We sell parts for radio-controlled airplanes online and need an electric retract unit for one landing gear leg.
It is for airplanes of 3 to 5 kg, whose builders fit it themselves and send back whatever does not work out of the box.

1. We need 20,000 a year.
2. It swings the leg through 90° and holds it at both ends with the supply off. With the leg down, the wheel may rock 5 mm at most.
3. It survives a 3 g landing of a 5 kg airplane on one leg: 147 N along the strut and 74 N at the axle, fore or aft in the plane of swing. The axle is 120 mm from the swing axis.
4. Leg and wheel weigh up to 0.2 kg, taken at 120 mm. A swing takes 5 s at most at 6 V and averages 3.3 W at most. It must still finish at 4.8 V.
5. The leg is 9 mm across and ends in a straight 5 mm steel pin. Folded, it lies parallel to the unit's outer face and wholly below it. The builder fits or changes it with a hex key, with the unit in the airplane.
6. The airframe has two rails 25.5 mm apart, with four 3 mm countersunk screws on 36 mm across by 32 mm along. The seat on the rails is 50 x 45 mm. The bay is 28 mm deep under them and 85 mm long.
7. Mass is 55 g without the lead.
8. It plugs into a standard receiver: three-core lead, keyed plug of 2.54 mm pitch, servo pulse, 4.8 to 6 V. If the leg is blocked, the motor is off within 3 s.
9. The end positions need no setting by the builder. A 20 N tug on the lead does no harm.
10. It lasts 1,000 swings on grass fields, with dust and dew.
11. Our repair bench opens it with a small screwdriver.
12. The maker is a small-mechanism firm with turning, moulding, die casting, pressing, milling, gear cutting, wire forming and board assembly, and the usual suppliers of motors, bearings, springs and fasteners.

**Design reasoning**

**A landing 36 times stronger than the swing**

1. **Keep the landing out of the drive.** The drag gives 74 N x 120 mm = 8.9 N m about the swing axis, either way. Lifting the leg takes 0.2 x 9.81 x 0.12 = 0.24 N m, and I design for 0.25.

2. **Lock the leg with the end of the stroke.** A lead screw moves a cross pin, the follower, along slots in the case. The follower swings a forked trunnion.
   - The screw runs 9 mm from the pivot. The swing uses the middle 18 mm of a 22.6 mm stroke.
   - In the last 2.3 mm at each end the follower slides under a flat of the fork. The flat is parallel to its travel, so the leg cannot push it back along the screw.
   - A worm wheel on the pivot needs fewer pieces. At 9 mm radius its teeth would take 990 N. One tooth of module 0.5, 4 mm wide, would see 990 / (4 x 0.5 x 0.3) = 1,650 MPa.

3. **Put motor, gears and screw in one line.** Beside the 14 mm trunnion room, a motor 12 mm thick makes 26 mm before any wall, and the rails are 25.5 mm apart. Underneath, it adds 12 mm to the 21 mm that the fork sweeps below the plate, and the bay has 28 mm. In line, the unit is 75.3 mm long and 25 mm deep under the plate.

**Two ways to load a leg that is down**

4. **Against the lock**, the force is 8,880 / 11.3 = 786 N, or 393 N a side.
   - The follower is brass. Its 4.9 mm neck bends at 393 x 3.65 / 11.55 = 124 MPa.
   - Its square ends press on about 6.2 mm² of slot each, at 63 MPa.
   - The trunnion is 6061-T6. Each prong, 4.5 mm wide and 4.25 mm deep at its root, bends at about 100 MPa.

5. **Against the stop**, the trunnion's block lands on the end of the notch in the mounting plate. The strut load adds to the drag: (8,880 + 147 x 3.4) / 8.2 = 1,140 N.
   - The plate is 2 mm 6061-T6. Over 13 x 2 mm the pressure is 44 MPa.
   - A stop in the case, just under the plate, would have a lever of 5.2 mm and take 1,800 N in plastic. The case's shelf therefore stands 0.2 mm back.
   - The pivot is a hardened 3 mm pin. It takes about 1,080 N in two sections, 76 MPa, and presses on its seats in the case at 540 / (3 x 2.6) = 69 MPa.

6. **Mould the case in PA6-GF30**, in two halves that part along the drive's axis, so that the whole drive lies down in one half. The halves come to about 17 g. In aluminium the same shape would weigh about 33 g. The side wall is solid at the slot's front end, and a web closes the slot there, because the gear-down lock bears on it.

**Lifting the leg with a 12 mm motor**

7. **Use an M3 x 0.5 screw and three gear stages.** At mid swing the follower needs 250 / 9 = 28 N, about 32 N with friction. Greased thread and thrust face take about 0.6 mN m per newton, so the screw needs 19 mN m.
   - The size 030 motor stalls at 6.5 mN m, so it cannot drive the screw directly.
   - Two stages (10:21 and 9:22) would ask about 5 mN m of the 5.2 that it stalls at on 4.8 V.
   - Three stages (10:21, 9:21, 9:22) give 12:1 and ask 2.5 mN m. Stalled at 6 V, the drive should push about 80 N.

8. **Take the thrust at the screw's rear end.** Its head and a clip hold a flanged sintered bush between them, and the flange sits in a groove of the case. The gears carry no thrust. They have module 0.3 and run between two brass plates 6.1 mm apart.

**A unit that works out of the box**

9. **Fix the end positions in the unit.** Two limit switches on the control board are pressed by the follower itself. If one trips late, the follower has 0.6 mm to run on. The controller cuts a stalled motor off after 2 s.

10. **Leave no loose wire.** A tongue of the board runs under the gearbox to the motor's tags and the lead. No wire crosses a moving joint. The case pinches the lead's 1.1 mm cores to 0.95 mm.

11. **Clamp the leg from outside.** The bore is 5.03 mm and 11 mm deep, with two M3 grub screws. With the gear down their axis is 1.6 mm above the plate's face, open to a key. The bore's axis lies 5.2 mm over the nose, so a 9 mm leg folds with 0.7 mm to spare and stays 1.3 mm below the plate's face.

**Making 20,000 a year**

- Case halves: injection moulded, 1° draft outside and 0.6° on cores.
- Mounting plate: stamped, drilled, countersunk, anodised black.
- Trunnion: sawn from an extrusion of its side outline, then milled, which leaves little to cut.
- Follower: turned from 5 mm square bar, whose flats become its sliding faces.
- Lead screw: cold headed with a rolled thread, then ground at the bearings.
- Gears and arbors: turned and hobbed. Gearbox plates: stamped. Posts: turned.
- Control board: 0.8 mm FR4, assembled in house.
- Bought: motor, switches, three-core lead with plug, sintered bushes, pivot pin, clip, washer and screws.

**Assembly**

1. Press the posts into one gearbox plate, screw on the motor and press on its pinion.
2. Stand both greased arbors, with their wheels, in the plate.
3. Load the screw, all but the clip from its front end: thrust bush, washer, clip, follower, second plate with its bush, output gear.
4. Close the gearbox with two screws. Solder the board, with its lead, to the motor's tags.
5. Lay drive and board in the right half. Slide in the trunnion and push the pivot pin through.
6. Close the left half on its two guide pegs and drive five screws.
7. Fit the plate on its two dowels with four screws. Run every unit to both locks.

**Check against the brief**

- 90° swing, held without power: met.
- Wheel rock, 5 mm: about 4 mm with pivot, slots, stop and dowels at their loose limits; moulded sizes to be tested. The dowels leave the plate 0.1 mm of room. If it sits too far forward, the follower cannot enter the lock, hence the last assembly step.
- Landing: to be tested. The case is the weakest piece, at an estimated 95 MPa in the slot's sharp corner against 105 MPa. A harder landing will crack it, so that corner needs a radius before release. The plate's four screws and two dowels, which pass the pivot's 1,080 N from case to plate, are still to be worked out.
- Swing in 5 s at 6 V: to be tested. At full load throughout, 22.6 mm at 5.1 mm/s takes 4.4 s before losses in the motor's bridge. At 4.8 V it takes about 6.5 s.
- Average of 3.3 W: to be tested. The mid-swing peak is about 0.6 A, 3.6 W.
- Leg fit: met for the pin, the key and folding over the nose. Folded below the outer face: to be tested, since 0.085 mm of play at the lock lets the axle sag 0.085 x 120 / 11.3 = 0.9 mm of the 1.3 mm there. A 12 mm leg would not fold. The leg's own pin sees 74 x 106 / 12.3 = 640 MPa at the bore, so it must be spring steel; the buyer has yet to confirm that his legs have it.
- Airframe: met. The plate is 44 x 40 mm, and the case is 24.4 mm wide between the rails.
- Mass of 55 g: missed, at about 60 g (case 17, motor 11, trunnion 8, plate 7, the rest 17). Before release, trunnion, plate and brass pieces must lose 5 g and still take the landing, unless the buyer accepts 60 g. The model still has these pieces at their full weight.
- Receiver connection: met, with a keyed three-pin plug of 2.54 mm pitch that takes 3 A against 1.4 A stalled. Cut-off within 3 s: set to 2 s, to be tested.
- No setting of the ends: met.
- 20 N tug on the lead: to be tested.
- 1,000 swings: to be tested. That is 45,000 turns of a greased brass nut. Notch and slots are open to dust. Dew can reach the control board under the notch, which has no coating in the model yet and must get one, clear of the switches.
- Opening with a screwdriver: met. A new motor also needs a soldering iron, and the pressed-on gears need a puller.

design.py (build123d, millimetres) builds the pieces and their assembly, and ends with product, the parts list, where each made piece names the folder of its shop programs. Its other words: bodies: what moves as one, the first standing still; joins: how the copies of a body hold; joints: a tree, each at 0 in the pose drawn; stops: copies that meet at the end of a range; couples: gears, screws, belts and cables; followers: pushed along until they touch; cables: drawn only; order: each copy with the way it comes from, and how far; show: about six seconds of the product at work; stands: false if it is held, hung or bolted down; mounted: what a wall, door or bench holds; pushed: stays until it is moved on; part_of: the larger machine; carries: the load of its use; yearly: how many are made in a year; spec: the ratings, loads, sizes and flows of such a product; drives: what moves each axis; tools: tool points with their payload; tolerances: datums, sizes and fits that matter, by piece. Part 1 of 2:

FILE: design.py
"""Electric retract for one landing gear leg of a model airplane of 3 to 5 kg, drawn with the gear up and locked."""

import functools
from math import acos, atan2, cos, degrees, pi, radians, sin, sqrt, tan

from build123d import *


# ---------------------------------------------------------------- mounting plate
PLATE_W, PLATE_L, PLATE_T, PLATE_R = 44, 40, 2, 4
PLATE_Z = 25  # its underside, on the top of the case
MOUNT_PITCH = (36, 32)
MOUNT_HOLE, MOUNT_SINK = 3.4, 6.4  # for 3 mm countersunk screws into the airframe's rails
NOTCH_W, NOTCH_R = 14, 0.5
SIDE_SCREW, REAR_SCREW = (9.5, -10.2), (6, 12.5)
PLATE_SCREWS = [(side * x, y) for x, y in (SIDE_SCREW, REAR_SCREW) for side in (-1, 1)]
PLATE_SCREW_D, PLATE_SCREW_L, PLATE_SCREW_HEAD = 2.2, 9.5, 3.8  # ISO 7050 ST2.2
PLATE_HOLE, PLATE_SINK = 2.4, 4
DOWEL_AT, DOWEL_D, DOWEL_H = (8.3, 8.9), 2.3, 0.9  # one on each case half locates the plate
DOWEL_HOLE, DOWEL_DEPTH = 2.5, 0.8

# ---------------------------------------------------------------- linkage
AXIS_Z = 8.8  # motor and lead screw
CRANK = 9  # from the pivot to the lead screw
PIVOT_Y, PIVOT_Z = -2.3, AXIS_Z + CRANK
PIVOT_D, PIVOT_L, PIVOT_LEAD = 3, 20, 0.5
SWING = 90
HALF_STROKE = 11.3  # the arm of both locks: there a limit switch stops the follower, 1.1 under a lock flat
STROKE = 2 * HALF_STROKE
OVERRUN = 0.6  # it can run on so far, still locked, if a switch trips late
FOLLOWER_Y = PIVOT_Y + HALF_STROKE

# ---------------------------------------------------------------- follower, from square bar
FOLLOWER_BAR, FOLLOWER_L, FOLLOWER_PIN = 5, 18.2, 4.9
BARREL_D, BARREL_W = 5.6, 3.6  # the nut, which also presses the switches
SHOE_D, SHOE_X, SHOE_LEAD = 6.2, 6.7, 0.2  # the ends keep the bar's flats, and lie on them in the slots

# ---------------------------------------------------------------- trunnion, measured from its pivot
BLOCK_W, BLOCK_H = 13, 10
BLOCK_FRONT, BLOCK_REAR, BLOCK_TOP = -13.7, 2, 8.4
BLOCK_BOTTOM = BLOCK_TOP - BLOCK_H
BLOCK_R = 0.4
NOTCH_END = PIVOT_Y + BLOCK_TOP  # the end of the plate's notch is the gear-down stop: the block's top lands on it
BORE_Z = BLOCK_TOP - BLOCK_H / 2
BORE_D, BORE_CHAMFER = 5.03, 0.3  # takes a 5 mm strut pin; a leg up to 10 across folds clear of the nose
BORE_DEPTH, BORE_DRILL, BORE_DRILLED = 11, 4.8, 11.5  # the step stops the pin
PIVOT_HOLE = 3.03
GRUB_Y, GRUB_D, GRUB_L = -10.8, 3, 3  # with the gear down their axis is 1.6 above the plate's face, open to a key on the airplane
FORK_SLOT, FORK_REACH, FORK_TIP, FORK_TIP_R = 5.1, 12.4, 3.5, 0.6
FORK_BACK = 40  # degrees between a prong's back and its lock flat; both prongs are alike
LOCK_FLAT = CRANK - FOLLOWER_PIN / 2  # from the pivot; slot and pivot leave 0.14 of float at the follower, under 1 degree
FORK_SEAT = (CRANK - 0.2) / sqrt(2)  # y and -z of the centre of the slot's round end
FORK_GAP, HUB_R = 4, 3.5  # room for the follower's barrel and the screw

# ---------------------------------------------------------------- lead screw and its bearings
THREAD_D, PITCH = 3, 0.5
BLANK_D = THREAD_D - 0.65 * PITCH
JOURNAL_D, NECK_D = 1.97, 2.98  # in the front bush and in the thrust bush
HEAD_D, HEAD_T = 4.6, 1.2
FLAT_AT = 0.75  # from the axis to the flat that drives the screw
CLIP_GROOVE, CLIP_D, CLIP_T, GROOVE_W = 2.3, 6, 0.6, 0.65  # DIN 6799 2.3
WASHER_D, WASHER_BORE, WASHER_T = 6, 3.06, 0.5  # DIN 988 3 x 6 x 0.5
BUSH_BORE, BUSH_D, BUSH_L, BUSH_PRESS = 2, 4, 3, 0.02  # ISO 2795
THRUST_BORE, THRUST_D, THRUST_L, FLANGE_D, FLANGE_T = 3, 5, 4, 8, 1.5
THRUST_PLAY = 0.1  # at each end of the thrust bush; head and clip hold it on the screw, so the case's sizes don't count
THREAD_Y1, RUN_OUT, GROOVE_Y = 12.3, 0.6, 13.5
THRUST_Y = GROOVE_Y + GROOVE_W + WASHER_T + THRUST_PLAY  # the thrust bush's front face
FLANGE_Y = THRUST_Y + THRUST_L - FLANGE_T
HEAD_Y = THRUST_Y + THRUST_L + THRUST_PLAY

# ---------------------------------------------------------------- motor, size 030
MOTOR_D, MOTOR_FLATS, MOTOR_L = 15.5, 12, 18.6
MOTOR_Y = -30.2  # its front face
MOTOR_BOSS, MOTOR_BOSS_H = 3.97, 0.9
MOTOR_SHAFT, MOTOR_SHAFT_L = 1.5, 2.9
MOTOR_HOLE_R, MOTOR_HOLE_ANGLE, MOTOR_HOLE_DEPTH = 4.25, 70, 2.6
TAG_X, TAG_DROP, TAG_BACK, TAG_W, TAG_T = 2.3, 3, 0.6, 0.7, 0.2  # two tags, bent down into the board
TAG_Y = MOTOR_Y - MOTOR_L - TAG_BACK

# ---------------------------------------------------------------- gearbox
MODULE, PRESSURE_ANGLE, BACKLASH = 0.3, 20, 0.025
PINION_SHIFT, WHEEL_SHIFT = 0.4, -0.2
TIP_CUT = 0.1  # of a module, off the pinions' tips, to leave them a land
MOTOR_TEETH, PINION_TEETH, WHEEL_TEETH, OUTPUT_TEETH = 10, 9, 21, 22  # three stages, 12:1 in all
ARBOR_RADIUS = MODULE * ((MOTOR_TEETH + WHEEL_TEETH) / 2 + PINION_SHIFT + WHEEL_SHIFT)  # of the first stage and of the last
ARBOR_CENTRES = MODULE * ((PINION_TEETH + WHEEL_TEETH) / 2 + PINION_SHIFT + WHEEL_SHIFT)
ARBOR_X = -sqrt(ARBOR_RADIUS**2 - (ARBOR_CENTRES / 2) ** 2)
FIRST_AT, SECOND_AT = (ARBOR_X, ARBOR_CENTRES / 2), (ARBOR_X, -ARBOR_CENTRES / 2)  # on the gearbox plate, whose y points down in the product
MOTOR_HOLES = [(s * MOTOR_HOLE_R * cos(radians(MOTOR_HOLE_ANGLE)), s * MOTOR_HOLE_R * sin(radians(MOTOR_HOLE_ANGLE))) for s in (1, -1)]
POST_X, POST_RISE = 5.2, 2.2
POSTS = [(POST_X, POST_RISE), (POST_X, -POST_RISE)]
GEAR_PLATE_D, GEAR_PLATE_T, GEAR_PLATE_R = 16.6, 1.2, 1
ARBOR_HOLE, ARBOR_SINK, POST_HOLE, SMALL_SCREW_HOLE = 1.5, 1.9, 2.5, 1.8
POST_D, POST_L, POST_SPIGOT = 3.5, 6.1, 1.1
POST_PRESS, POST_SLIP = 2.53, 2.47  # the pressed end is knurled
POST_THREAD, POST_DRILL, POST_DRILLED = 3.8, 1.25, 4.6
SMALL_SCREW_D, SMALL_SCREW_L, SMALL_SCREW_HEAD, SMALL_SCREW_H = 1.6, 3, 3.2, 1.3
ARBOR_PIVOT, ARBOR_STEM, ARBOR_SEAT, ARBOR_SHOULDER, ARBOR_END_PLAY = 1.46, 1.9, 2.03, 2.1, 0.1
ARBOR_FOOT = 1.1  # an arbor stands so deep in the motor's plate that its tip strays 0.3 at most
ARBOR_TIP, ARBOR_POINT = 1, 0.25  # the tip enters after the posts; its point and the plate's countersink gather 0.45
WHEEL_BORE, WHEEL_W, OUTPUT_W, GEAR_LEAD = 2, 1.5, 1.8, 0.15
TOOTH_LEAD = 0.25  # on the output gear's teeth, which slide into mesh
OUTPUT_BORE = JOURNAL_D - 0.02  # pressed on the screw's flatted end
MOTOR_PINION_BORE, MOTOR_PINION_W = 1.48, 1.6
FIRST_WHEEL_AT, SECOND_WHEEL_AT, OUTPUT_AT = 0.2, 2, 3.9  # from the inner face of the motor's plate
FIRST_PINION_W, SECOND_PINION_W = 1.85, 2.2
GEARS_Y = MOTOR_Y + GEAR_PLATE_T
FRONT_PLATE_Y = GEARS_Y + POST_L
GEARBOX_END = FRONT_PLATE_Y + GEAR_PLATE_T
SCREW_Y0, SCREW_Y1 = GEARS_Y + OUTPUT_AT, HEAD_Y + HEAD_T
THREAD_Y0 = FRONT_PLATE_Y + BUSH_L + 0.6

# ---------------------------------------------------------------- board, switches and lead
BOARD_W, BOARD_T, BOARD_Z = 13.6, 0.8, 1.6
BOARD_Y0, BOARD_Y1 = -52.2, 13
TONGUE_W, TONGUE_Y = 7, -15  # the tongue runs under gearbox and motor, to the motor's tags and the lead
BOARD_TOP, TAG_HOLE = BOARD_Z + BOARD_T, 0.9
SWITCH_W, SWITCH_L, SWITCH_H, PLUNGER_D = 3.5, 2.6, 2.8, 1.6
PLUNGER_TRIP, PLUNGER_TRAVEL = 0.3, 0.8
SWITCH_BEYOND = 2.1  # from the end of the stroke to the plunger
SWITCH_Y = [PIVOT_Y + way * (HALF_STROKE + SWITCH_BEYOND) for way in (1, -1)]
TRIPPED_Z = AXIS_Z - sqrt(((BARREL_D + PLUNGER_D) / 2) ** 2 - SWITCH_BEYOND**2)  # centre of a plunger's dome as its switch closes
CORE_D = 1.1
WIRE_Z = BOARD_TOP + CORE_D / 2
PAD_PITCH, PAD_Y = 1.3, -50.9
PLUG_W, PLUG_L, PLUG_H, PLUG_PITCH = 7.9, 14, 2.6, 2.54  # three-pin servo plug

# ---------------------------------------------------------------- case
DRAFT, CORE_DRAFT = 1, 0.6
LEAD_IN = 0.3  # at the mouth of each seat
CASE_HALF, CASE_FRONT, CASE_EDGE = 10.2, -16, 0.6
CASE_REAR, CASE_R = 21.5, 3
GEAR_HALF, GEAR_END = 9.9, -30.4
NOSE_HALF, NOSE_END, NOSE_TOP = 9.3, -53.8, 16
SHOULDER_IN, SHOULDER_R, NOSE_EDGE, NOSE_BLEND = 1.9, 1.5, 0.5, 1.2
WINDOW_W, WINDOW_Y0, WINDOW_Y1 = 9.8, -46.7, -30.6
SIDE_BOSS_D, SIDE_BOSS_Z = 5.4, 11.8
PIVOT_BOSS_D, PIVOT_BOSS_X, PIVOT_PAD_D, PIVOT_PAD_X = 7.4, 11.3, 6, 6.6
FLOOR, WALL, WALL_X, CORE_R = 1.5, 1.5, 8.4, 0.6
ROOM_Y0, ROOM_Y1 = TONGUE_Y - 0.15, BOARD_Y1 + 0.15  # the trunnion's room, whose ends locate the board
BACK_WALL_Y, BACK_WALL_Z = 10.2, 16.6  # where it narrows before the rear plate screws
SHELF_Y, SHELF_Z, SHELF_R = NOTCH_END + 0.2, 21, 0.5  # the shelf under the gear-down stop stands back from it, and takes no landing load
BAY_Y = SWITCH_Y[1] - SWITCH_L / 2 - 0.2  # for the gear-down switch
SLOT_W, SLOT_L, SLOT_R = FOLLOWER_BAR + 0.08, STROKE + 2 * OVERRUN + FOLLOWER_BAR, 1  # guides the follower and stops it
SLOT_X, WEB_TO, WEB_RIM = FOLLOWER_L / 2 + 0.1, -7, 1  # a web closes the slot's front end outside, and ties the gear-down lock to the pivot
SOLID_TO = -7  # from the bulkhead to here the side wall is not cored: it bears the gear-down lock
CHANNEL_HALF, BOARD_GAP = TONGUE_W / 2 + 0.2, BOARD_T + 0.3  # the board's way
LUG_X, LUG_L, LUG_H, LUG_RAMP = 5.6, 2.4, 1.4, 0.5  # lugs hold the board on the floor
GRIP_W, GRIP_H = 3.3, 0.95  # the notch squeezes the lead by 15 % as the halves close
SCREW_WAY, HEADS_Y = 3.4, GEARBOX_END + SMALL_SCREW_H + 0.2
CASE_SCREW_D, CASE_SCREW_L, CASE_SEAT = 1.6, 12, 6.2  # the heads seat so far from the parting face
NOSE_SCREW = (-51.3, 13.1)  # y and z
BULKHEAD_SCREWS = [(-19, 13.1), (-19, 4.6)]
REAR_SCREWS = [(17.9, 15.2), (16.2, 2.8)]
CASE_SCREWS = [NOSE_SCREW, *BULKHEAD_SCREWS, *REAR_SCREWS]
CASE_PILOT, CASE_PILOT_DEPTH, CASE_CLEAR, CASE_BORE = 1.35, 6.5, 1.75, 3.2
PEGS, PEG_D, PEG_H = [(-51.9, 9.7), (18.9, 22.4)], 1.8, 6.5  # they enter first, and guide the left half over all that stands in the right
PLATE_PILOT, PLATE_PILOT_DEPTHS = 1.9, (11.4, 8.1)  # beside the notch, where the hole also cores the boss, and behind it

# ---------------------------------------------------------------- ratings
AIRPLANE_KG, LANDING_G, DRAG = 5, 3, 0.5
LEG_L = 120  # from the pivot to the wheel's axle
LANDING_LOAD = round(AIRPLANE_KG * 9.81 * LANDING_G)  # N along the strut, all on one leg
LANDING_DRAG = round(DRAG * LANDING_LOAD)  # N at the wheel

BASE = (Align.CENTER, Align.CENTER, Align.MIN)
HANGING = (Align.CENTER, Align.CENTER, Align.MAX)


def turned(*points):
    """A solid of revolution about Z from an outline of (radius, z)."""
    with BuildPart(mode=Mode.PRIVATE) as part:
        with BuildSketch(Plane.XZ):
            with BuildLine():
                Polyline(*points, close=True)
            make_face()
        revolve(axis=Axis.Z)
    return part.part


# ================================================================ mounting plate
def make_mounting_plate():
    with BuildPart() as plate:
        with BuildSketch() as outline:
            RectangleRounded(PLATE_W, PLATE_L, PLATE_R)
            with Locations((0, NOTCH_END)):
                Rectangle(NOTCH_W, PLATE_L, align=(Align.CENTER, Align.MAX), mode=Mode.SUBTRACT)
            fillet(outline.vertices().filter_by_position(Axis.X, -NOTCH_W, NOTCH_W), NOTCH_R)
        extrude(amount=PLATE_T)
        with Locations((0, 0, PLATE_T)):
            with GridLocations(*MOUNT_PITCH, 2, 2):
                CounterSinkHole(MOUNT_HOLE / 2, MOUNT_SINK / 2, counter_sink_angle=90)
            with Locations(*PLATE_SCREWS):
                CounterSinkHole(PLATE_HOLE / 2, PLATE_SINK / 2, counter_sink_angle=90)
        with Locations(*[(side * DOWEL_AT[0], DOWEL_AT[1]) for side in (-1, 1)]):
            bore = DOWEL_HOLE / 2
            add(turned((0, 0), (bore, 0), (bore, DOWEL_DEPTH), (0, DOWEL_DEPTH + bore / tan(radians(59)))), mode=Mode.SUBTRACT)
    return plate.part


# ================================================================ case: two halves that part on x = 0
def nose(half, end):
    """Half of the round-bellied, flat-topped barrel that runs from the mechanism case to y = end."""
    slope, foot, shoulder = tan(radians(DRAFT)), sqrt(half**2 - AXIS_Z**2), half - SHOULDER_IN
    keel, crest = (foot, foot * slope), (shoulder, NOSE_TOP - shoulder * slope)
    with BuildPart(mode=Mode.PRIVATE) as barrel:
        with BuildSketch(Plane.XZ.offset(-ROOM_Y0)) as section:
            with BuildLine():
                Polyline(keel, (0, 0), (0, NOSE_TOP), crest)
                TangentArc((half, AXIS_Z), crest, tangent=(0, 1))
                TangentArc((half, AXIS_Z), keel, tangent=(0, -1))
            make_face()
            fillet(section.vertices().sort_by(Axis.Y)[-2], SHOULDER_R)
        extrude(amount=ROOM_Y0 - end + 1)
        split(bisect_by=Plane((0, end, 0), z_dir=(-slope, 1, 0)))
        rim = barrel.faces().sort_by(Axis.Y)[0].edges()
        fillet([e for e in rim if e.center().X > 0.1], NOSE_EDGE)
    return barrel.part


def nose_blend():
    """The cove in which the gear section runs into the front wall; it dies out at the wall's edge."""
    slope = tan(radians(DRAFT))
    wall = Plane((0, CASE_FRONT, 0), x_dir=(1, slope, 0), z_dir=(-slope, 1, 0))
    with BuildPart(mode=Mode.PRIVATE) as cove:
        add(nose(GEAR_HALF, GEAR_END))
        with Locations((0, 0, AXIS_Z)):
            Box(2 * CASE_HALF, -4 * CASE_FRONT, PLATE_Z, align=(Align.MIN, Align.CENTER, Align.MIN), mode=Mode.INTERSECT)
        with BuildSketch(wall):
            with Locations((0, -AXIS_Z)):
                Rectangle(2 * CASE_HALF, PLATE_Z, align=(Align.MIN, Align.MAX))
        extrude(amount=2)
        foot = [e for e in cove.edges() if abs(wall.to_local_coords(e @ 0.5).Z) < 0.01]
        fillet([e for e in foot if 0.5 < (e @ 0.5).X < CASE_HALF - 0.3 and AXIS_Z + 0.5 < (e @ 0.5).Z < NOSE_TOP], NOSE_BLEND)
        with Locations((0, CASE_FRONT - 0.3, AXIS_Z + 1)):
            Box(CASE_HALF - CASE_EDGE, 2 * NOSE_BLEND, NOSE_TOP + 2 * NOSE_BLEND - AXIS_Z, align=(Align.MIN, Align.CENTER, Align.MIN), mode=Mode.INTERSECT)
    return cove.part


@functools.cache
def case_skin():
    """The outside of the right half, as one solid."""
    with BuildPart(mode=Mode.PRIVATE) as skin:
        with BuildSketch(Plane.YZ) as side:
            with Locations((CASE_FRONT, 0)):
                Rectangle(CASE_REAR - CASE_FRONT, PLATE_Z + 2, align=Align.MIN)
            fillet(side.vertices().group_by(Axis.Y)[0].sort_by(Axis.X)[-1], CASE_R)
            fillet(side.vertices().group_by(Axis.Y)[0].sort_by(Axis.X)[0], 1)
        extrude(amount=CASE_HALF, taper=DRAFT)
        fillet(skin.faces().sort_by(Axis.X)[-1].edges().sort_by(Axis.Z)[:-1], CASE_EDGE)
        split(bisect_by=Plane.XY.offset(PLATE_Z), keep=Keep.BOTTOM)
        add(nose(GEAR_HALF, GEAR_END))
        add(nose(NOSE_HALF, NOSE_END))
        add(nose_blend())
        # the side wall runs on round the slot's front end
        with BuildSketch(Plane.YZ.offset(WALL_X - 0.5)):
            with Locations((PIVOT_Y, AXIS_Z)):
                RectangleRounded(SLOT_L + 2 * WEB_RIM, SLOT_W + 2 * WEB_RIM, SLOT_R + WEB_RIM)
        extrude(amount=CASE_HALF - WALL_X + 0.5, taper=DRAFT)
        with Locations((*SIDE_SCREW, SIDE_BOSS_Z)):
            Cylinder(SIDE_BOSS_D / 2, PLATE_Z - SIDE_BOSS_Z, align=BASE)
        with BuildSketch(Plane.YZ.offset(WALL_X)):
            with Locations((PIVOT_Y, PIVOT_Z)):
                Circle(PIVOT_BOSS_D / 2)
        extrude(amount=PIVOT_BOSS_X - WALL_X, taper=3)
        with Locations((*DOWEL_AT, PLATE_Z)):
            dowel, tip = DOWEL_D / 2, DOWEL_H - LEAD_IN
            add(turned((0, 0), (dowel, 0), (dowel - 0.02, tip), (dowel - LEAD_IN, DOWEL_H), (0, DOWEL_H)))
    return skin.part


def pocket(y0, y1, z0, z1, depth, radius=None, corner=None, lead=False):
    """A drafted pocket from the parting face; with a radius, its floor follows a cylinder about the motor's axis; with lead, its mouth is chamfered."""
    middle = ((y0 + y1) / 2, (z0 + z1) / 2)
    with BuildPart(mode=Mode.PRIVATE) as room:
        with BuildSketch(Plane.YZ) as mouth:
            with Locations(middle):
                Rectangle(y1 - y0, z1 - z0)
            if corner:
                fillet(mouth.vertices(), corner)
        extrude(amount=depth, taper=CORE_DRAFT)
        if radius:
            with Locations(Location((0, middle[0], AXIS_Z), (90, 0, 0)) * Rot(0, 0, 180)):
                Cylinder(radius, y1 - y0 + 2, mode=Mode.INTERSECT)
        if lead:
            with BuildSketch(Plane.YZ):
                with Locations(middle):
                    Rectangle(y1 - y0 + 2 * LEAD_IN, z1 - z0 + 2 * LEAD_IN)
            extrude(amount=2.2 * LEAD_IN, taper=30)
    return room.part


def shaped_pocket(depth, *corners):
    """A drafted pocket from the parting face, of the outline (y, z, radius)."""
    with BuildPart(mode=Mode.PRIVATE) as room:
        with BuildSketch(Plane.YZ) as mouth:
            Polygon(*[corner[:2] for corner in corners], align=None)
            for y, z, radius in corners:
                if radius:
                    fillet(mouth.vertices().sort_by_distance((y, z, 0))[0], radius)
        extrude(amount=depth, taper=CORE_DRAFT)
    return room.part


def axial_room(d, y0, y1):
    """A round room about the lead screw's axis."""
    with BuildPart(mode=Mode.PRIVATE) as room:
        with Locations(Location((0, y0, AXIS_Z), (-90, 0, 180))):
            Cylinder(d / 2, y1 - y0, align=BASE)
    return room.part


def core_pin(y, z, d, x0, x1, taper=CORE_DRAFT):
    """A round pin along x, of diameter d at x0, that narrows toward x1."""
    with BuildPart(mode=Mode.PRIVATE) as pin:
        with BuildSketch(Plane.YZ.offset(x0)):
            with Locations((y, z)):
                Circle(d / 2)
        extrude(amount=x1 - x0, taper=taper)
    return pin.part


def trunnion_room():
    """The room for trunnion, follower and board, with the ledge that is the gear-up stop and the shelf under the plate."""
    ledge, rib, above = PIVOT_Z + BLOCK_BOTTOM - 0.08, THRUST_Y + 0.2, PLATE_Z + 1
    under, over = AXIS_Z - SLOT_W / 2 - WALL, AXIS_Z + SLOT_W / 2 + WALL
    shelf = SHELF_Y + BLOCK_W / 2 * tan(radians(CORE_DRAFT))
    back = [(rib, over, CORE_R), (BACK_WALL_Y, BACK_WALL_Z, CORE_R)]
    roof = FLOOR + BOARD_GAP
    with BuildPart(mode=Mode.PRIVATE) as room:
        add(shaped_pocket(NOTCH_W / 2, (ROOM_Y0, FLOOR, 0), (ROOM_Y1, FLOOR, 0), (ROOM_Y1, under + 0.6, 0), (rib, under + 0.6, CORE_R), *back,
                          (BACK_WALL_Y, SHELF_Z, CORE_R), (shelf, SHELF_Z, 0), (shelf, above, 0), (CASE_FRONT - 2, above, 0), (CASE_FRONT - 2, ledge, 0), (ROOM_Y0, ledge, 0)))
        fillet(room.edges().sort_by_distance((NOTCH_W / 2, SHELF_Y, PLATE_Z - 1))[0], SHELF_R)
        add(pocket(ROOM_Y0, ROOM_Y1, FLOOR, roof, 1, lead=True))
        add(core_pin(PIVOT_Y, PIVOT_Z, PIVOT_PAD_D, NOTCH_W / 2, PIVOT_PAD_X, taper=10), mode=Mode.SUBTRACT)
        # a lug over each end of the board, with a ramp that gathers its edge
        for y in (ROOM_Y0 + LUG_L, ROOM_Y1 + 1):
            with BuildSketch(Plane.XZ.offset(-y)):
                Polygon((LUG_X, roof + LUG_RAMP), (LUG_X + 0.8, roof), (WALL_X, roof - 0.05), (WALL_X, roof + LUG_H + 0.1), (LUG_X, roof + LUG_H), align=None)
            extrude(amount=LUG_L + 1, mode=Mode.SUBTRACT)
        # coring of the side wall, under the slot and over it; from the pivot to the shelf the wall is left whole
        add(pocket(SOLID_TO, ROOM_Y1 - LUG_L - 1, FLOOR, under, WALL_X, corner=CORE_R))
        behind_pivot = PIVOT_Y + PIVOT_PAD_D / 2 + 1
        add(shaped_pocket(WALL_X, (behind_pivot, over, 1), *back, (BACK_WALL_Y, PIVOT_Z + 1, CORE_R), (behind_pivot, PIVOT_Z - 1.5, 1)))
    return room.part


def follower_slot():
    """In the side wall, and through it behind the web; it has its size where the follower's shoe lies."""
    wall, draft = NOTCH_W / 2, (NOTCH_W / 2 + SLOT_X) * tan(radians(CORE_DRAFT))
    with BuildPart(mode=Mode.PRIVATE) as slot:
        with BuildSketch(Plane.YZ):
            with Locations((PIVOT_Y, AXIS_Z)):
                RectangleRounded(SLOT_L + draft + 0.1, SLOT_W + draft, SLOT_R + draft / 2)
        extrude(amount=SLOT_X, taper=CORE_DRAFT)
        with BuildSketch(Plane.YZ.offset(SLOT_X)):
            with Locations((WEB_TO, AXIS_Z)):
                SlotOverall(PIVOT_Y + SLOT_L / 2 - 0.2 - WEB_TO, SLOT_W - 0.4, align=(Align.MIN, Align.CENTER))
        extrude(amount=2, taper=CORE_DRAFT)
        with BuildSketch(Plane.YZ.offset(wall - 0.2)):
            with Locations((WEB_TO, AXIS_Z)):
                Rectangle(ROOM_Y1 - 0.5 - WEB_TO, SLOT_W + 2 * LEAD_IN + 0.3, align=(Align.MIN, Align.CENTER))
        extrude(amount=LEAD_IN + 0.2, taper=45)
    return slot.part


def rear_rooms():
    """Seat of the thrust bush, and the coring behind the trunnion's room."""
    groove, flange, top = (FLANGE_Y - 0.1, FLANGE_Y + FLANGE_T + 0.1), FLANGE_D / 2 + 0.15, PLATE_Z - WALL
    front, rear = BACK_WALL_Y + WALL, CASE_REAR - WALL
    (screw_y, screw_z), (peg_y, peg_z) = REAR_SCREWS[0], PEGS[1]
    screw_boss, peg_boss, plate_boss = CASE_BORE / 2 + 1, PEG_D / 2 + 1.3, PLATE_PILOT / 2 + 1.05
    with BuildPart(mode=Mode.PRIVATE) as rooms:
        add(axial_room(THRUST_D + 0.06, THRUST_Y, HEAD_Y))
        add(axial_room(HEAD_D + 0.6, FLANGE_Y, SCREW_Y1 + 0.3))
        add(pocket(*groove, AXIS_Z - flange, AXIS_Z + flange, flange + 1, flange, lead=True))
        add(pocket(*groove, AXIS_Z - 2.8, AXIS_Z + 3.2, WALL_X))
        add(shaped_pocket(REAR_SCREW[0] - plate_boss, (front, top, CORE_R), (front, BACK_WALL_Z + 0.7, CORE_R), (screw_y - screw_boss, screw_z - 0.7, 0.4), (screw_y - screw_boss, top, 0)))
        add(shaped_pocket(WALL_X, (REAR_SCREW[1] + plate_boss, top, CORE_R), (REAR_SCREW[1] + plate_boss, screw_z + screw_boss, CORE_R), (rear, screw_z + screw_boss, CORE_R),
                          (rear, peg_z - peg_boss, CORE_R), (peg_y - peg_boss, peg_z - peg_boss, 1.5), (peg_y - peg_boss, top, CORE_R)))
    return rooms.part


@functools.cache
def case_rooms():
    """Everything that is hollow in both halves and opens to the parting face, drawn in the right one."""
    low, high = AXIS_Z - MOTOR_FLATS / 2 - 0.08, AXIS_Z + MOTOR_FLATS / 2 + 0.08
    motor_rear, nose_inside = MOTOR_Y - MOTOR_L - 0.1, BOARD_Y0 - 0.25
    with BuildPart(mode=Mode.PRIVATE) as rooms:
        add(trunnion_room())
        add(follower_slot())
        add(rear_rooms())
        # pivot seat
        add(core_pin(PIVOT_Y, PIVOT_Z, PIVOT_D + 0.06, 0, PIVOT_L / 2 + 0.1, taper=0))
        with Locations(Plane.YZ.offset(PIVOT_PAD_X) * Pos(PIVOT_Y, PIVOT_Z)):
            Cone(PIVOT_D / 2 + LEAD_IN, PIVOT_D / 2 - 0.1, LEAD_IN + 0.1, align=BASE)
        # motor cradle and window, and the gear room between two shoulders
        add(pocket(motor_rear, GEARS_Y, low, high, NOSE_HALF, MOTOR_D / 2 + 0.05, lead=True))
        add(pocket(WINDOW_Y0, WINDOW_Y1, AXIS_Z, NOSE_TOP + 1, WINDOW_W / 2))
        add(pocket(MOTOR_Y - 0.15, GEARBOX_END + 0.15, low, high, NOSE_HALF, GEAR_PLATE_D / 2 + 0.05, lead=True))
        # the bulkhead: front bush, lead screw, its coring, and the bay of the gear-down switch
        add(axial_room(BUSH_D + 0.4, FRONT_PLATE_Y, FRONT_PLATE_Y + BUSH_L + 0.3))
        add(axial_room(SCREW_WAY, FRONT_PLATE_Y, ROOM_Y0))
        add(pocket(FRONT_PLATE_Y - 1, HEADS_Y, AXIS_Z - SCREW_WAY / 2, AXIS_Z + SCREW_WAY / 2, GEAR_PLATE_D / 2 - 0.5, corner=CORE_R))
        add(pocket(BAY_Y, PIVOT_Y, FLOOR, AXIS_Z, CHANNEL_HALF))
        # behind the motor: its tags, their solder under the board, and its rear bearing
        add(pocket(nose_inside, MOTOR_Y, low, AXIS_Z - 1.2, NOSE_HALF, MOTOR_D / 2 - 0.6))
        add(pocket(TAG_Y - 0.9, TAG_Y + 0.9, FLOOR - 0.4, low, TAG_X + 0.9))
        add(pocket(motor_rear - MOTOR_BOSS_H - 0.1, MOTOR_Y, low, AXIS_Z + MOTOR_BOSS / 2 + 0.3, CASE_SEAT - 1))
        # way of the board's tongue, and the notch that pinches the lead
        add(pocket(nose_inside, PIVOT_Y, FLOOR, FLOOR + BOARD_GAP, CHANNEL_HALF, lead=True))
        add(pocket(nose_inside, GEARBOX_END + 0.15, FLOOR, low + 0.2, CHANNEL_HALF))
        add(pocket(NOSE_END - 1, PAD_Y, WIRE_Z - GRIP_H / 2, WIRE_Z + GRIP_H / 2, GRIP_W / 2, lead=True))
        split(bisect_by=Plane.YZ)
    return rooms.part


def plate_pilots():
    """Holes in the top of the right half, in which the plate screws form their threads."""
    bore = PLATE_PILOT / 2
    return [Pos(x, y, PLATE_Z) * turned((0, -depth), (bore - 0.05, -depth), (bore + 0.02, -LEAD_IN), (bore + LEAD_IN, 0), (0, 0))
            for (x, y), depth in zip((SIDE_SCREW, REAR_SCREW), PLATE_PILOT_DEPTHS)]


@functools.cache
def case_half():
    with BuildPart(mode=Mode.PRIVATE) as half:
        add(case_skin())
        add(case_rooms(), mode=Mode.SUBTRACT)
        add(plate_pilots(), mode=Mode.SUBTRACT)
    return half.part


def right_case_holes():
    """Pilot holes for the case screws, sockets for the other half's pegs, and room for the gearbox's screw heads."""
    pilots = [core_pin(y, z, CASE_PILOT + 0.06, 0, CASE_PILOT_DEPTH) for y, z in CASE_SCREWS]
    sockets = [core_pin(y, z, PEG_D + 0.08, 0, PEG_H + 0.3) for y, z in PEGS]
    head = SMALL_SCREW_HEAD / 2 + 0.2
    heads = pocket(FRONT_PLATE_Y - 1, HEADS_Y, AXIS_Z - POST_RISE - head, AXIS_Z + POST_RISE + head, POST_X + head, corner=1)
    return pilots + sockets + [heads]


def left_case_holes():
    """Counterbored ways for the case screws."""
    ways = [core_pin(y, z, CASE_CLEAR + 0.13, -CASE_SEAT, 0) for y, z in CASE_SCREWS]
    bores = [core_pin(y, z, CASE_BORE, -CASE_SEAT, -CASE_HALF - 1, taper=-CORE_DRAFT) for y, z in CASE_SCREWS]
    return ways + bores


def left_case_pegs():
    root, neck = PEG_D / 2, PEG_D / 2 - (PEG_H - 1) * tan(radians(CORE_DRAFT))
    peg = turned((0, 0), (root, 0), (neck, PEG_H - 1), (neck - 0.4, PEG_H), (0, PEG_H))
    return [Location((0, y, z), (0, 90, 0)) * peg for y, z in PEGS]


def make_right_case():
    with BuildPart() as case:
        add(case_half())
        add(right_case_holes(), mode=Mode.SUBTRACT)
    return case.part


def make_left_case():
    with BuildPart() as case:
        add(case_half())
        mirror(about=Plane.YZ, mode=Mode.REPLACE)
        add(left_case_pegs())
        add(left_case_holes(), mode=Mode.SUBTRACT)
    return case.part


# ================================================================ trunnion and follower
def trunnion_outline():
    """Corners (y, z, radius) of the trunnion's side, about its pivot; the fork's slot is cut into the last side."""
    flat, heel = LOCK_FLAT, LOCK_FLAT - FORK_TIP
    mouth, back = flat + FORK_SLOT / sqrt(2), tan(radians(FORK_BACK))
    return [
        (mouth, -flat, FORK_TIP_R), (FORK_REACH, -flat, FORK_TIP_R), (FORK_REACH, -heel, 1), (BLOCK_REAR, (FORK_REACH - BLOCK_REAR) * back - heel, 2.2),
        (BLOCK_REAR, BLOCK_TOP, BLOCK_R), (BLOCK_FRONT, BLOCK_TOP, BLOCK_R), (BLOCK_FRONT, BLOCK_BOTTOM, BLOCK_R),
        (heel - (FORK_REACH + BLOCK_BOTTOM) * back, BLOCK_BOTTOM, 2.2), (heel, -FORK_REACH, 1), (flat, -FORK_REACH, FORK_TIP_R), (flat, -mouth, FORK_TIP_R),
    ]


def trunnion_side():
    corners, off = trunnion_outline(), FORK_SLOT / 2 / sqrt(2)
    with BuildSketch(mode=Mode.PRIVATE) as side:
        with BuildLine():
            upper, lower = (FORK_SEAT + off, -FORK_SEAT + off), (FORK_SEAT - off, -FORK_SEAT - off)
            Polyline(upper, *[c[:2] for c in corners], lower)
            ThreePointArc(lower, (FORK_SEAT - off, -FORK_SEAT + off), upper)
        make_face()
        for y, z, radius in corners:
            fillet(side.vertices().sort_by_distance((y, z, 0))[0], radius)
    return side.sketch


def make_trunnion():
    with BuildPart() as trunnion:
        with BuildSketch(Plane.YZ):
            add(trunnion_side())
        extrude(amount=BLOCK_W / 2, both=True)
        # the gap between the fork's cheeks, round the hub
        with BuildSketch(Plane.YZ):
            with Locations((BLOCK_FRONT, BLOCK_TOP)):
                Rectangle(30, 30, align=(Align.MIN, Align.MAX))
            with Locations((HUB_R, -HUB_R)):
                RectangleRounded(30, 30, HUB_R, align=(Align.MAX, Align.MIN), mode=Mode.SUBTRACT)
        extrude(amount=FORK_GAP / 2, both=True, mode=Mode.SUBTRACT)
        # strut bore
        with Locations(Plane.XZ.offset(-BLOCK_FRONT) * Pos(0, BORE_Z)):
            point = BORE_DRILL / 2 / tan(radians(70))
            add(turned((0, 0), (BORE_D / 2 + BORE_CHAMFER, 0), (BORE_D / 2, -BORE_CHAMFER), (BORE_D / 2, -BORE_DEPTH), (BORE_DRILL / 2, -BORE_DEPTH),
                       (BORE_DRILL / 2, -BORE_DRILLED), (0, -BORE_DRILLED - point)), mode=Mode.SUBTRACT)
        # pivot hole and grub screw threads, chamfered on both sides
        for way in (1, -1):
            with Locations(Plane((way * BLOCK_W / 2, 0, 0), z_dir=(way, 0, 0))):
                CounterSinkHole(PIVOT_HOLE / 2, PIVOT_HOLE / 2 + 0.3, BLOCK_W / 2, 90)
            with Locations(Plane((way * BLOCK_W / 2, GRUB_Y, BORE_Z), z_dir=(way, 0, 0))):
                CounterSinkHole(GRUB_D / 2, GRUB_D / 2 + 0.15, BLOCK_W / 2, 90)
    return trunnion.part


def follower_outline():
    """(radius, z) from the middle to one end, as turned on the square bar."""
    pin, barrel, shoe, end, tip = FOLLOWER_PIN / 2, BARREL_D / 2, SHOE_D / 2, FOLLOWER_L / 2, FOLLOWER_BAR / 2 - SHOE_LEAD
    return [(barrel, BARREL_W / 2), (pin, BARREL_W / 2), (pin, SHOE_X), (shoe, SHOE_X), (shoe, end - shoe + tip), (tip, end), (0, end)]


def make_follower():
    half = follower_outline()
    with BuildPart() as follower:
        Box(FOLLOWER_BAR, FOLLOWER_BAR, FOLLOWER_L)
        add(turned(*[(r, -z) for r, z in reversed(half)], *half), mode=Mode.INTERSECT)
        Cylinder(THREAD_D / 2, 2 * BARREL_D, rotation=(90, 0, 0), mode=Mode.SUBTRACT)
    return follower.part


# ================================================================ lead screw and its bearings; z is the product's y
def make_lead_screw():
    journal, blank, crest, neck, groove, head = JOURNAL_D / 2, BLANK_D / 2, THREAD_D / 2, NECK_D / 2, CLIP_GROOVE / 2, HEAD_D / 2
    with BuildPart() as screw:
        add(turned(
            (0, SCREW_Y0), (journal - 0.2, SCREW_Y0), (journal, SCREW_Y0 + 0.2), (journal, THREAD_Y0), (crest, THREAD_Y0), (crest, THREAD_Y1),
            (blank, THREAD_Y1), (neck, THREAD_Y1 + RUN_OUT), (neck, GROOVE_Y), (groove, GROOVE_Y), (groove, GROOVE_Y + GROOVE_W), (neck, GROOVE_Y + GROOVE_W),
            (neck, HEAD_Y), (head, HEAD_Y), (head, SCREW_Y1 - 0.3), (head - 0.3, SCREW_Y1), (0, SCREW_Y1)))
        with Locations((FLAT_AT, 0, SCREW_Y0)):
            Box(1, JOURNAL_D, OUTPUT_W, align=(Align.MIN, Align.CENTER, Align.MIN), mode=Mode.SUBTRACT)
    return screw.part


def make_front_bush():
    with BuildPart() as bush:
        Cylinder((BUSH_D + BUSH_PRESS) / 2, BUSH_L, align=BASE)
        Hole(BUSH_BORE / 2)
        chamfer(bush.edges().filter_by(GeomType.CIRCLE), 0.15)
    return bush.part


def make_thrust_bush():
    with BuildPart() as bush:
        Cylinder(FLANGE_D / 2, FLANGE_T, align=BASE)
        Cylinder(THRUST_D / 2, THRUST_L - FLANGE_T, align=HANGING)
        Hole(THRUST_BORE / 2)
        rims = bush.edges().filter_by(GeomType.CIRCLE).group_by(Axis.Z)
        chamfer(rims[0] + rims[-1], 0.2)
    return bush.part


def make_thrust_washer():
    with BuildPart() as washer:
        Cylinder(WASHER_D / 2, WASHER_T, align=BASE)
        Hole(WASHER_BORE / 2)
    return washer.part


def make_thrust_clip():
    """An E-clip, open toward +X."""
    with BuildPart() as clip:
        with BuildSketch():
            Circle(CLIP_D / 2)
            Circle(CLIP_GROOVE / 2, mode=Mode.SUBTRACT)
            Rectangle(CLIP_D, 0.84 * CLIP_GROOVE, align=(Align.MIN, Align.CENTER), mode=Mode.SUBTRACT)
        extrude(amount=CLIP_T)
    return clip.part


# ================================================================ gearbox
def tip_d(teeth, shift):
    return MODULE * (teeth + 2 + 2 * (shift - TIP_CUT if shift > 0 else shift))


def gear_outline(teeth, shift):
    """An involute spur gear with a tooth on +X."""
    pitch, alpha = MODULE * teeth / 2, radians(PRESSURE_ANGLE)
    base, tip, root = pitch * cos(alpha), tip_d(teeth, shift) / 2, pitch - MODULE * (1.25 - shift)
    start = max(base, root + 0.02)

    def involute(angle):
        return tan(angle) - angle

    def flank(r):
        thickness = MODULE * (pi / 2 + 2 * shift * tan(alpha)) - BACKLASH
        return thickness / (2 * pitch) + involute(alpha) - involute(acos(min(base / r, 1)))

    def at(r, angle):
        return (r * cos(angle), r * sin(angle))

    step, radii = 2 * pi / teeth, (start, (start + tip) / 2, tip)
    with BuildSketch(mode=Mode.PRIVATE) as outline:
        with BuildLine():
            for k in range(teeth):
                a = k * step
                for side in (-1, 1):
                    Line(at(root, a + side * flank(start)), at(start, a + side * flank(start)))
                    ThreePointArc(*[at(r, a + side * flank(r)) for r in radii])
                ThreePointArc(at(tip, a - flank(tip)), at(tip, a), at(tip, a + flank(tip)))
                ThreePointArc(at(root, a + flank(start)), at(root, a + step / 2), at(root, a + step - flank(start)))
        make_face()
    return outline.sketch


def bored_gear(teeth, shift, width, bore):
    with BuildPart() as gear:
        with BuildSketch():
            add(gear_outline(teeth, shift))
        extrude(amount=width)
        with Locations((0, 0, width)):
            CounterSinkHole(bore / 2, bore / 2 + GEAR_LEAD, counter_sink_angle=90)
    return gear.part


def make_motor_pinion():
    return bored_gear(MOTOR_TEETH, PINION_SHIFT, MOTOR_PINION_W, MOTOR_PINION_BORE)


def make_gear_wheel():
    return bored_gear(WHEEL_TEETH, WHEEL_SHIFT, WHEEL_W, WHEEL_BORE)


def make_output_gear():
    with BuildPart() as gear:
        with BuildSketch():
            add(gear_outline(OUTPUT_TEETH, WHEEL_SHIFT))
            with BuildSketch(mode=Mode.SUBTRACT):
                Circle(OUTPUT_BORE / 2)
                split(bisect_by=Plane.YZ.offset(FLAT_AT), keep=Keep.BOTTOM)
        extrude(amount=OUTPUT_W)
        tip, below = tip_d(OUTPUT_TEETH, WHEEL_SHIFT) / 2, OUTPUT_W - TOOTH_LEAD
        add(turned((tip - TOOTH_LEAD, OUTPUT_W), (tip + 1, below - 1), (tip + 1, OUTPUT_W)), mode=Mode.SUBTRACT)
    return gear.part


def arbor_outline(wheel_at, pinion_w):
    """(radius, z) of a turned arbor with its pinion's blank; z = 0 is the inner face of the motor's plate."""
    pivot, stem, seat, shoulder, blank = ARBOR_PIVOT / 2, ARBOR_STEM / 2, ARBOR_SEAT / 2, ARBOR_SHOULDER / 2, tip_d(PINION_TEETH, PINION_SHIFT) / 2
    low, high, teeth, tip = ARBOR_END_PLAY / 2, POST_L - ARBOR_END_PLAY / 2, wheel_at + WHEEL_W, POST_L + ARBOR_TIP
    return [
        (0, -ARBOR_FOOT), (pivot - 0.15, -ARBOR_FOOT), (pivot, 0.15 - ARBOR_FOOT), (pivot, low), (stem, low), (stem, wheel_at - 0.1), (seat, wheel_at + 0.1),
        (seat, teeth), (blank, teeth), (blank, teeth + pinion_w), (shoulder, teeth + pinion_w), (shoulder, high), (pivot, high),
        (pivot, tip - ARBOR_POINT), (pivot - ARBOR_POINT, tip), (0, tip),
    ]


def arbor(wheel_at, pinion_w):
    with BuildPart() as part:
        add(turned(*arbor_outline(wheel_at, pinion_w)))
        with BuildSketch(Plane.XY.offset(wheel_at + WHEEL_W)):
            Circle(tip_d(PINION_TEETH, PINION_SHIFT))
            add(gear_outline(PINION_TEETH, PINION_SHIFT), mode=Mode.SUBTRACT)
        extrude(amount=pinion_w, mode=Mode.SUBTRACT)
    return part.part


def make_first_arbor():
    return arbor(FIRST_WHEEL_AT, FIRST_PINION_W)


def make_second_arbor():
    return arbor(SECOND_WHEEL_AT, SECOND_PINION_W)


def make_gearbox_plate():
    with BuildPart() as plate:
        with BuildSketch() as outline:
            Circle(GEAR_PLATE_D / 2)
            Rectangle(2 * GEAR_PLATE_D, MOTOR_FLATS, mode=Mode.INTERSECT)
            fillet([v for v in outline.vertices() if abs(v.Y) > 1], GEAR_PLATE_R)
        extrude(amount=GEAR_PLATE_T)
        Hole(BUSH_D / 2)
        with Locations(*[Location(at, (180, 0, 0)) for at in (FIRST_AT, SECOND_AT)]):
            CounterSinkHole(ARBOR_HOLE / 2, ARBOR_SINK / 2, counter_sink_angle=90)
        with Locations(*POSTS):
            Hole(POST_HOLE / 2)
        with Locations(*MOTOR_HOLES):
            Hole(SMALL_SCREW_HOLE / 2)
    return plate.part


def post_outline():
    press, slip, body, top = POST_PRESS / 2, POST_SLIP / 2, POST_D / 2, POST_L + POST_SPIGOT
    return [(0, -POST_SPIGOT), (press - 0.15, -POST_SPIGOT), (press, 0.15 - POST_SPIGOT), (press, 0), (body, 0), (body, POST_L), (slip, POST_L), (slip, top - 0.1), (slip - 0.1, top), (0, top)]


def make_gearbox_post():
    with BuildPart() as post:
        add(turned(*post_outline()))
        with Locations((0, 0, POST_L + POST_SPIGOT)):
            add(turned((0, 0), (SMALL_SCREW_D / 2, 0), (SMALL_SCREW_D / 2, -POST_THREAD), (POST_DRILL / 2, -POST_THREAD), (POST_DRILL / 2, -POST_DRILLED),
                       (0, -POST_DRILLED - POST_DRILL / 2 / tan(radians(59)))), mode=Mode.SUBTRACT)
    return post.part


# ================================================================ board and bought units
def make_control_board():
    with BuildPart() as board:
        with BuildSketch() as outline:
            with Locations((0, BOARD_Y1)):
                Rectangle(BOARD_W, BOARD_Y1 - TONGUE_Y, align=(Align.CENTER, Align.MAX))
                Rectangle(TONGUE_W, BOARD_Y1 - BOARD_Y0, align=(Align.CENTER, Align.MAX))
            fillet(outline.vertices(), 0.5)
        extrude(amount=BOARD_T)
        with Locations((-TAG_X, TAG_Y), (TAG_X, TAG_Y)):
            Hole(TAG_HOLE / 2)
    return board.part


def make_motor():
    with BuildPart() as motor:
        with BuildSketch():
            Circle(MOTOR_D / 2)
            Rectangle(2 * MOTOR_D, MOTOR_FLATS, mode=Mode.INTERSECT)
        extrude(amount=-MOTOR_L)
        fillet(motor.faces().sort_by(Axis.Z)[-1].edges(), 0.3)
        Cylinder(MOTOR_BOSS / 2, MOTOR_BOSS_H, align=BASE)
        with Locations((0, 0, -MOTOR_L)):
            Cylinder(MOTOR_BOSS / 2, MOTOR_BOSS_H, align=HANGING)
            with Locations((TAG_X, TAG_DROP), (-TAG_X, TAG_DROP)):
                Box(TAG_W, TAG_T, TAG_BACK + TAG_T / 2, align=HANGING)
                with Locations((0, 0, -TAG_BACK)):
                    Box(TAG_W, AXIS_Z - TAG_DROP - BOARD_Z, TAG_T, align=(Align.CENTER, Align.MIN, Align.CENTER))
        with Locations(*MOTOR_HOLES):
            Cylinder(SMALL_SCREW_D / 2, MOTOR_HOLE_DEPTH, align=HANGING, mode=Mode.SUBTRACT)
        with Locations((0, 0, 0.5 - MOTOR_L)):
            Cylinder(MOTOR_SHAFT / 2 + 0.02, 2 * MOTOR_L, align=BASE, mode=Mode.SUBTRACT)
    return motor.part


def make_motor_shaft():
    with BuildPart() as shaft:
        with Locations((0, 0, MOTOR_SHAFT_L)):
            Cylinder(MOTOR_SHAFT / 2, MOTOR_SHAFT_L + MOTOR_L - 0.55, align=HANGING)
        chamfer(shaft.edges().sort_by(Axis.Z)[-1], 0.15)
    return shaft.part


def make_limit_switch():
    with BuildPart() as case:
        Box(SWITCH_W, SWITCH_L, SWITCH_H, align=BASE)
        Box(SWITCH_W + 1.6, 1, 0.15, align=BASE)  # solder legs
        with Locations((0, 0, SWITCH_H)):
            Hole(PLUNGER_D / 2 + 0.03, SWITCH_H - 0.2)
    return case.part


def make_switch_plunger():
    with BuildPart() as plunger:
        with BuildSketch(Plane.XZ):
            with BuildLine():
                Polyline((0, PLUNGER_D / 2), (0, -2), (PLUNGER_D / 2, -2), (PLUNGER_D / 2, 0))
                RadiusArc((0, PLUNGER_D / 2), (PLUNGER_D / 2, 0), PLUNGER_D / 2)
            make_face()
        revolve(axis=Axis.Z)
    return plunger.part


def make_servo_plug():
    """The lead enters at x = 0; the two bevels along it are its key."""
    with BuildPart() as plug:
        Box(PLUG_L, PLUG_W, PLUG_H, align=(Align.MIN, Align.CENTER, Align.MIN))
        chamfer(plug.edges().filter_by(Axis.X).group_by(Axis.Z)[-1], 0.6)
        with Locations(*[(0, k * PLUG_PITCH, PLUG_H / 2) for k in (-1, 0, 1)]):
            Box(6, 1.6, 1.6, mode=Mode.SUBTRACT)
            with Locations((PLUG_L, 0, 0)):
                Box(12, 0.9, 0.9, mode=Mode.SUBTRACT)
            with Locations((PLUG_L / 2, 0, PLUG_H / 2)):
                Box(2, 1.4, 0.6, mode=Mode.SUBTRACT)
    return plug.part


# ================================================================ standard fasteners
def cross_recess(top, across, depth):
    with BuildPart(mode=Mode.PRIVATE) as recess:
        add(turned((0, top), (across / 2, top), (across / 6, top - depth), (0, top - depth)))
        with BuildSketch(Plane.XY.offset(top)):
            Rectangle(2 * across, across / 4)
            Rectangle(across / 4, 2 * across)
        extrude(amount=-depth, mode=Mode.INTERSECT)
    return recess.part


def make_plate_screw():
    shank, head = PLATE_SCREW_D / 2, PLATE_SCREW_HEAD / 2
    with BuildPart() as screw:
        add(turned((0, 0), (head, 0), (head, -0.1), (shank, shank - head - 0.1), (shank, 1.4 - PLATE_SCREW_L), (0.3, -PLATE_SCREW_L), (0, -PLATE_SCREW_L)))
        add(cross_recess(0, 2.1, 1.1), mode=Mode.SUBTRACT)
    return screw.part


def make_case_screw():
    shank = CASE_SCREW_D / 2
    with BuildPart() as screw:
        add(turned((0, 1.33), (1.05, 1.33), (1.5, 0.77), (1.5, 0), (shank, 0), (shank, 1.28 - CASE_SCREW_L), (0.15, -CASE_SCREW_L), (0, -CASE_SCREW_L)))
        add(cross_recess(1.33, 1.6, 0.85), mode=Mode.SUBTRACT)
    return screw.part

def make_gearbox_screw():
    shank, head = SMALL_SCREW_D / 2, SMALL_SCREW_HEAD / 2
    with BuildPart() as screw:
        add(turned((0, SMALL_SCREW_H), (1, SMALL_SCREW_H), (head, 0.58), (head, 0), (shank, 0), (shank, 0.2 - SMALL_SCREW_L), (0.6, -SMALL_SCREW_L), (0, -SMALL_SCREW_L)))
        add(cross_recess(SMALL_SCREW_H, 1.7, 0.9), mode=Mode.SUBTRACT)
    return screw.part


def make_grub_screw():
    with BuildPart() as screw:
        Cylinder(GRUB_D / 2, GRUB_L, align=HANGING)
        chamfer(screw.edges().sort_by(Axis.Z)[0], 0.35)
        with BuildSketch():
            RegularPolygon(0.75, 6, major_radius=False)
        extrude(amount=-1.2, mode=Mode.SUBTRACT)
    return screw.part


def make_pivot_pin():
    with BuildPart() as pin:
        with Locations((0, 0, PIVOT_LEAD)):
            Cylinder(PIVOT_D / 2, PIVOT_L - PIVOT_LEAD, align=BASE)
        fillet(pin.edges().sort_by(Axis.Z)[-1], 0.08 * PIVOT_D)
        Cone(PIVOT_D / 2 - PIVOT_LEAD * tan(radians(15)), PIVOT_D / 2, PIVOT_LEAD, align=BASE)
    return pin.part


# ================================================================ placing
def on_axis(y, at=(0, 0), turn=0):
    """A piece's z along the product's y, at a place on the gearbox plate, turned about its own axis."""
    return Location((0, y, AXIS_Z), (-90, 0, 0)) * Pos(*at) * Rot(0, 0, turn)


def bearing(start, end):
    return degrees(atan2(end[1] - start[1], end[0] - start[0]))


def axle(at):
    return [at[0], GEARS_Y, AXIS_Z - at[1]]


CENTRE, HALF_TOOTH = (0, 0), 180 / WHEEL_TEETH
SCREW_TURN = bearing(CENTRE, SECOND_AT) + 180 / OUTPUT_TEETH
PLATE_TOP = PLATE_Z + PLATE_T

LEAD = [((0, NOSE_END - 0.5, WIRE_Z), -90), ((1.5, -62, 1.9), -88), ((-0.2, -73, 0.8), -104), ((-4.4, -88, 0.6), -105)]
LEAD += [((-6, -98, 0.6), -90), ((4, -108, 0.6), 0), ((26, -108, 0.6), 0), ((34, -116, 0.6), -90), ((26, -124, 0.6), 180), ((-8, -124, 0.6), 180)]
PLUG_AT = (-20, -124)


def lead_core(k):
    """Core k (-1, 0 or 1) from its pad on the board's tongue to the servo plug."""
    way = [["frame", [k * PAD_PITCH, PAD_Y + 0.5, WIRE_Z], [0, -1, 0]], ["frame", [k * CORE_D, NOSE_END + 1.3, WIRE_Z], [0, -1, 0]]]
    for (x, y, z), heading in LEAD:
        c, s = cos(radians(heading)), sin(radians(heading))
        way.append(["frame", [x - k * CORE_D * s, y + k * CORE_D * c, z], [c, s, 0]])
    return way + [["frame", [PLUG_AT[0] - 2.9, PLUG_AT[1] - k * PLUG_PITCH, PLUG_H / 2], [-1, 0, 0]]]


if __name__ == "__main__":
    gearbox_plate, post, wheel = make_gearbox_plate(), make_gearbox_post(), make_gear_wheel()
    switch, plunger = make_limit_switch(), make_switch_plunger()
    plate_screw, case_screw, gearbox_screw, grub = make_plate_screw(), make_case_screw(), make_gearbox_screw(), make_grub_screw()
    assembly = Compound(children=[
        Location() * make_right_case(),  # Right case-1
        Location() * make_left_case(),  # Left case-1
        Pos(0, 0, PLATE_Z) * make_mounting_plate(),  # Mounting plate-1
        Pos(0, PIVOT_Y, PIVOT_Z) * make_trunnion(),  # Trunnion-1
        Location((PIVOT_L / 2, PIVOT_Y, PIVOT_Z), (0, -90, 0)) * make_pivot_pin(),  # Pivot pin-1
        *[Location((s * (BORE_D / 2 + GRUB_L), PIVOT_Y + GRUB_Y, PIVOT_Z + BORE_Z), (0, s * 90, 0)) * grub for s in (-1, 1)],  # Grub screw
        Location((0, FOLLOWER_Y, AXIS_Z), (0, 90, 0)) * make_follower(),  # Follower-1
        on_axis(0, turn=SCREW_TURN) * make_lead_screw(),  # Lead screw-1
        on_axis(FRONT_PLATE_Y) * make_front_bush(),  # Front bush-1
        on_axis(FLANGE_Y) * make_thrust_bush(),  # Thrust bush-1
        on_axis(GROOVE_Y + GROOVE_W) * make_thrust_washer(),  # Thrust washer-1
        on_axis(GROOVE_Y) * make_thrust_clip(),  # Thrust clip-1
        on_axis(MOTOR_Y) * make_motor(),  # Motor-1
        on_axis(MOTOR_Y) * make_motor_shaft(),  # Motor shaft-1
        *[on_axis(y) * gearbox_plate for y in (MOTOR_Y, FRONT_PLATE_Y)],  # Gearbox plate
        *[on_axis(GEARS_Y, at) * post for at in POSTS],  # Gearbox post
        on_axis(MOTOR_Y + MOTOR_SHAFT_L, turn=bearing(CENTRE, FIRST_AT)) * Rot(180, 0, 0) * make_motor_pinion(),  # Motor pinion-1
        on_axis(GEARS_Y, FIRST_AT, bearing(FIRST_AT, SECOND_AT)) * make_first_arbor(),  # First arbor-1
        on_axis(GEARS_Y + FIRST_WHEEL_AT, FIRST_AT, bearing(FIRST_AT, CENTRE) + HALF_TOOTH) * wheel,  # Gear wheel-1
        on_axis(GEARS_Y, SECOND_AT, bearing(SECOND_AT, CENTRE)) * make_second_arbor(),  # Second arbor-1
        on_axis(GEARS_Y + SECOND_WHEEL_AT, SECOND_AT, bearing(SECOND_AT, FIRST_AT) + HALF_TOOTH) * wheel,  # Gear wheel-2
        on_axis(SCREW_Y0 + OUTPUT_W, turn=SCREW_TURN) * Rot(180, 0, 0) * make_output_gear(),  # Output gear-1
        *[on_axis(y, at) * gearbox_screw for y, places in ((GEARS_Y, MOTOR_HOLES), (GEARBOX_END, POSTS)) for at in places],  # Gearbox screw
        Pos(0, 0, BOARD_Z) * make_control_board(),  # Control board-1
        *[Pos(0, y, BOARD_TOP) * switch for y in SWITCH_Y],  # Limit switch
        *[Pos(0, y, TRIPPED_Z + lift) * plunger for y, lift in zip(SWITCH_Y, (0, PLUNGER_TRIP))],  # Switch plunger
        *[Location((-CASE_SEAT, y, z), (0, -90, 0)) * case_screw for y, z in CASE_SCREWS],  # Case screw
        *[Pos(x, y, PLATE_TOP) * plate_screw for x, y in PLATE_SCREWS],  # Plate screw
        Location((*PLUG_AT, 0), (0, 0, 180)) * make_servo_plug(),  # Servo plug-1
    ])

MOTOR = "brushed DC motor 030, 6 V, 12000 rpm, 6.5 mN m and 1.5 A stalled, with board tags"
SWITCH = "SMD plunger limit switch 3.5 x 2.6 x 2.8, 12 V 50 mA, 0.35 N, closes at 0.3 of 0.8 travel"
X, Y, Z = [1, 0, 0], [0, 1, 0], [0, 0, 1]
LEFT, FRONT, BELOW = [-1, 0, 0], [0, -1, 0], [0, 0, -1]

product = {
    "name": "Electric landing gear retract, 55 g",
    "yearly": 20000,
    "part_of": "radio-controlled airplane",
    "pieces": {
        "Right case": {"folder": "right_case", "material": "PA6-GF30", "finish": "#23272b plastic"},
        "Left case": {"folder": "left_case", "material": "PA6-GF30", "finish": "#23272b plastic"},
        "Mounting plate": {"folder": "mounting_plate", "material": "aluminium 6061-T6", "finish": "#25242e anodised aluminium"},
        "Trunnion": {"folder": "trunnion", "material": "aluminium 6061-T6", "finish": "aluminium",
                     "threads": [{"male": False, "d": GRUB_D, "pitch": PITCH, "from": [-BLOCK_W / 2, GRUB_Y, BORE_Z], "to": [BLOCK_W / 2, GRUB_Y, BORE_Z]}]},
        "Follower": {"folder": "follower", "material": "brass C360", "finish": "brass",
                     "threads": [{"male": False, "d": THREAD_D, "pitch": PITCH, "from": [0, -FOLLOWER_BAR / 2, 0], "to": [0, FOLLOWER_BAR / 2, 0]}]},
        "Lead screw": {"folder": "lead_screw", "material": "stainless steel 304", "finish": "stainless steel",
                       "threads": [{"male": True, "d": THREAD_D, "pitch": PITCH, "from": [0, 0, THREAD_Y0], "to": [0, 0, THREAD_Y1]}]},
        "Gearbox plate": {"folder": "gearbox_plate", "material": "brass C260", "finish": "brass"},
        "Gearbox post": {"folder": "gearbox_post", "material": "brass C360", "finish": "brass"},
        "Motor pinion": {"folder": "motor_pinion", "material": "brass C360", "finish": "brass"},
        "First arbor": {"folder": "first_arbor", "material": "stainless steel 303", "finish": "stainless steel"},
        "Second arbor": {"folder": "second_arbor", "material": "stainless steel 303", "finish": "stainless steel"},
        "Gear wheel": {"folder": "gear_wheel", "material": "brass C360", "finish": "brass"},
        "Output gear": {"folder": "output_gear", "material": "brass C360", "finish": "brass"},
        "Control board": {"folder": "control_board", "material": "FR4", "finish": "green plastic"},
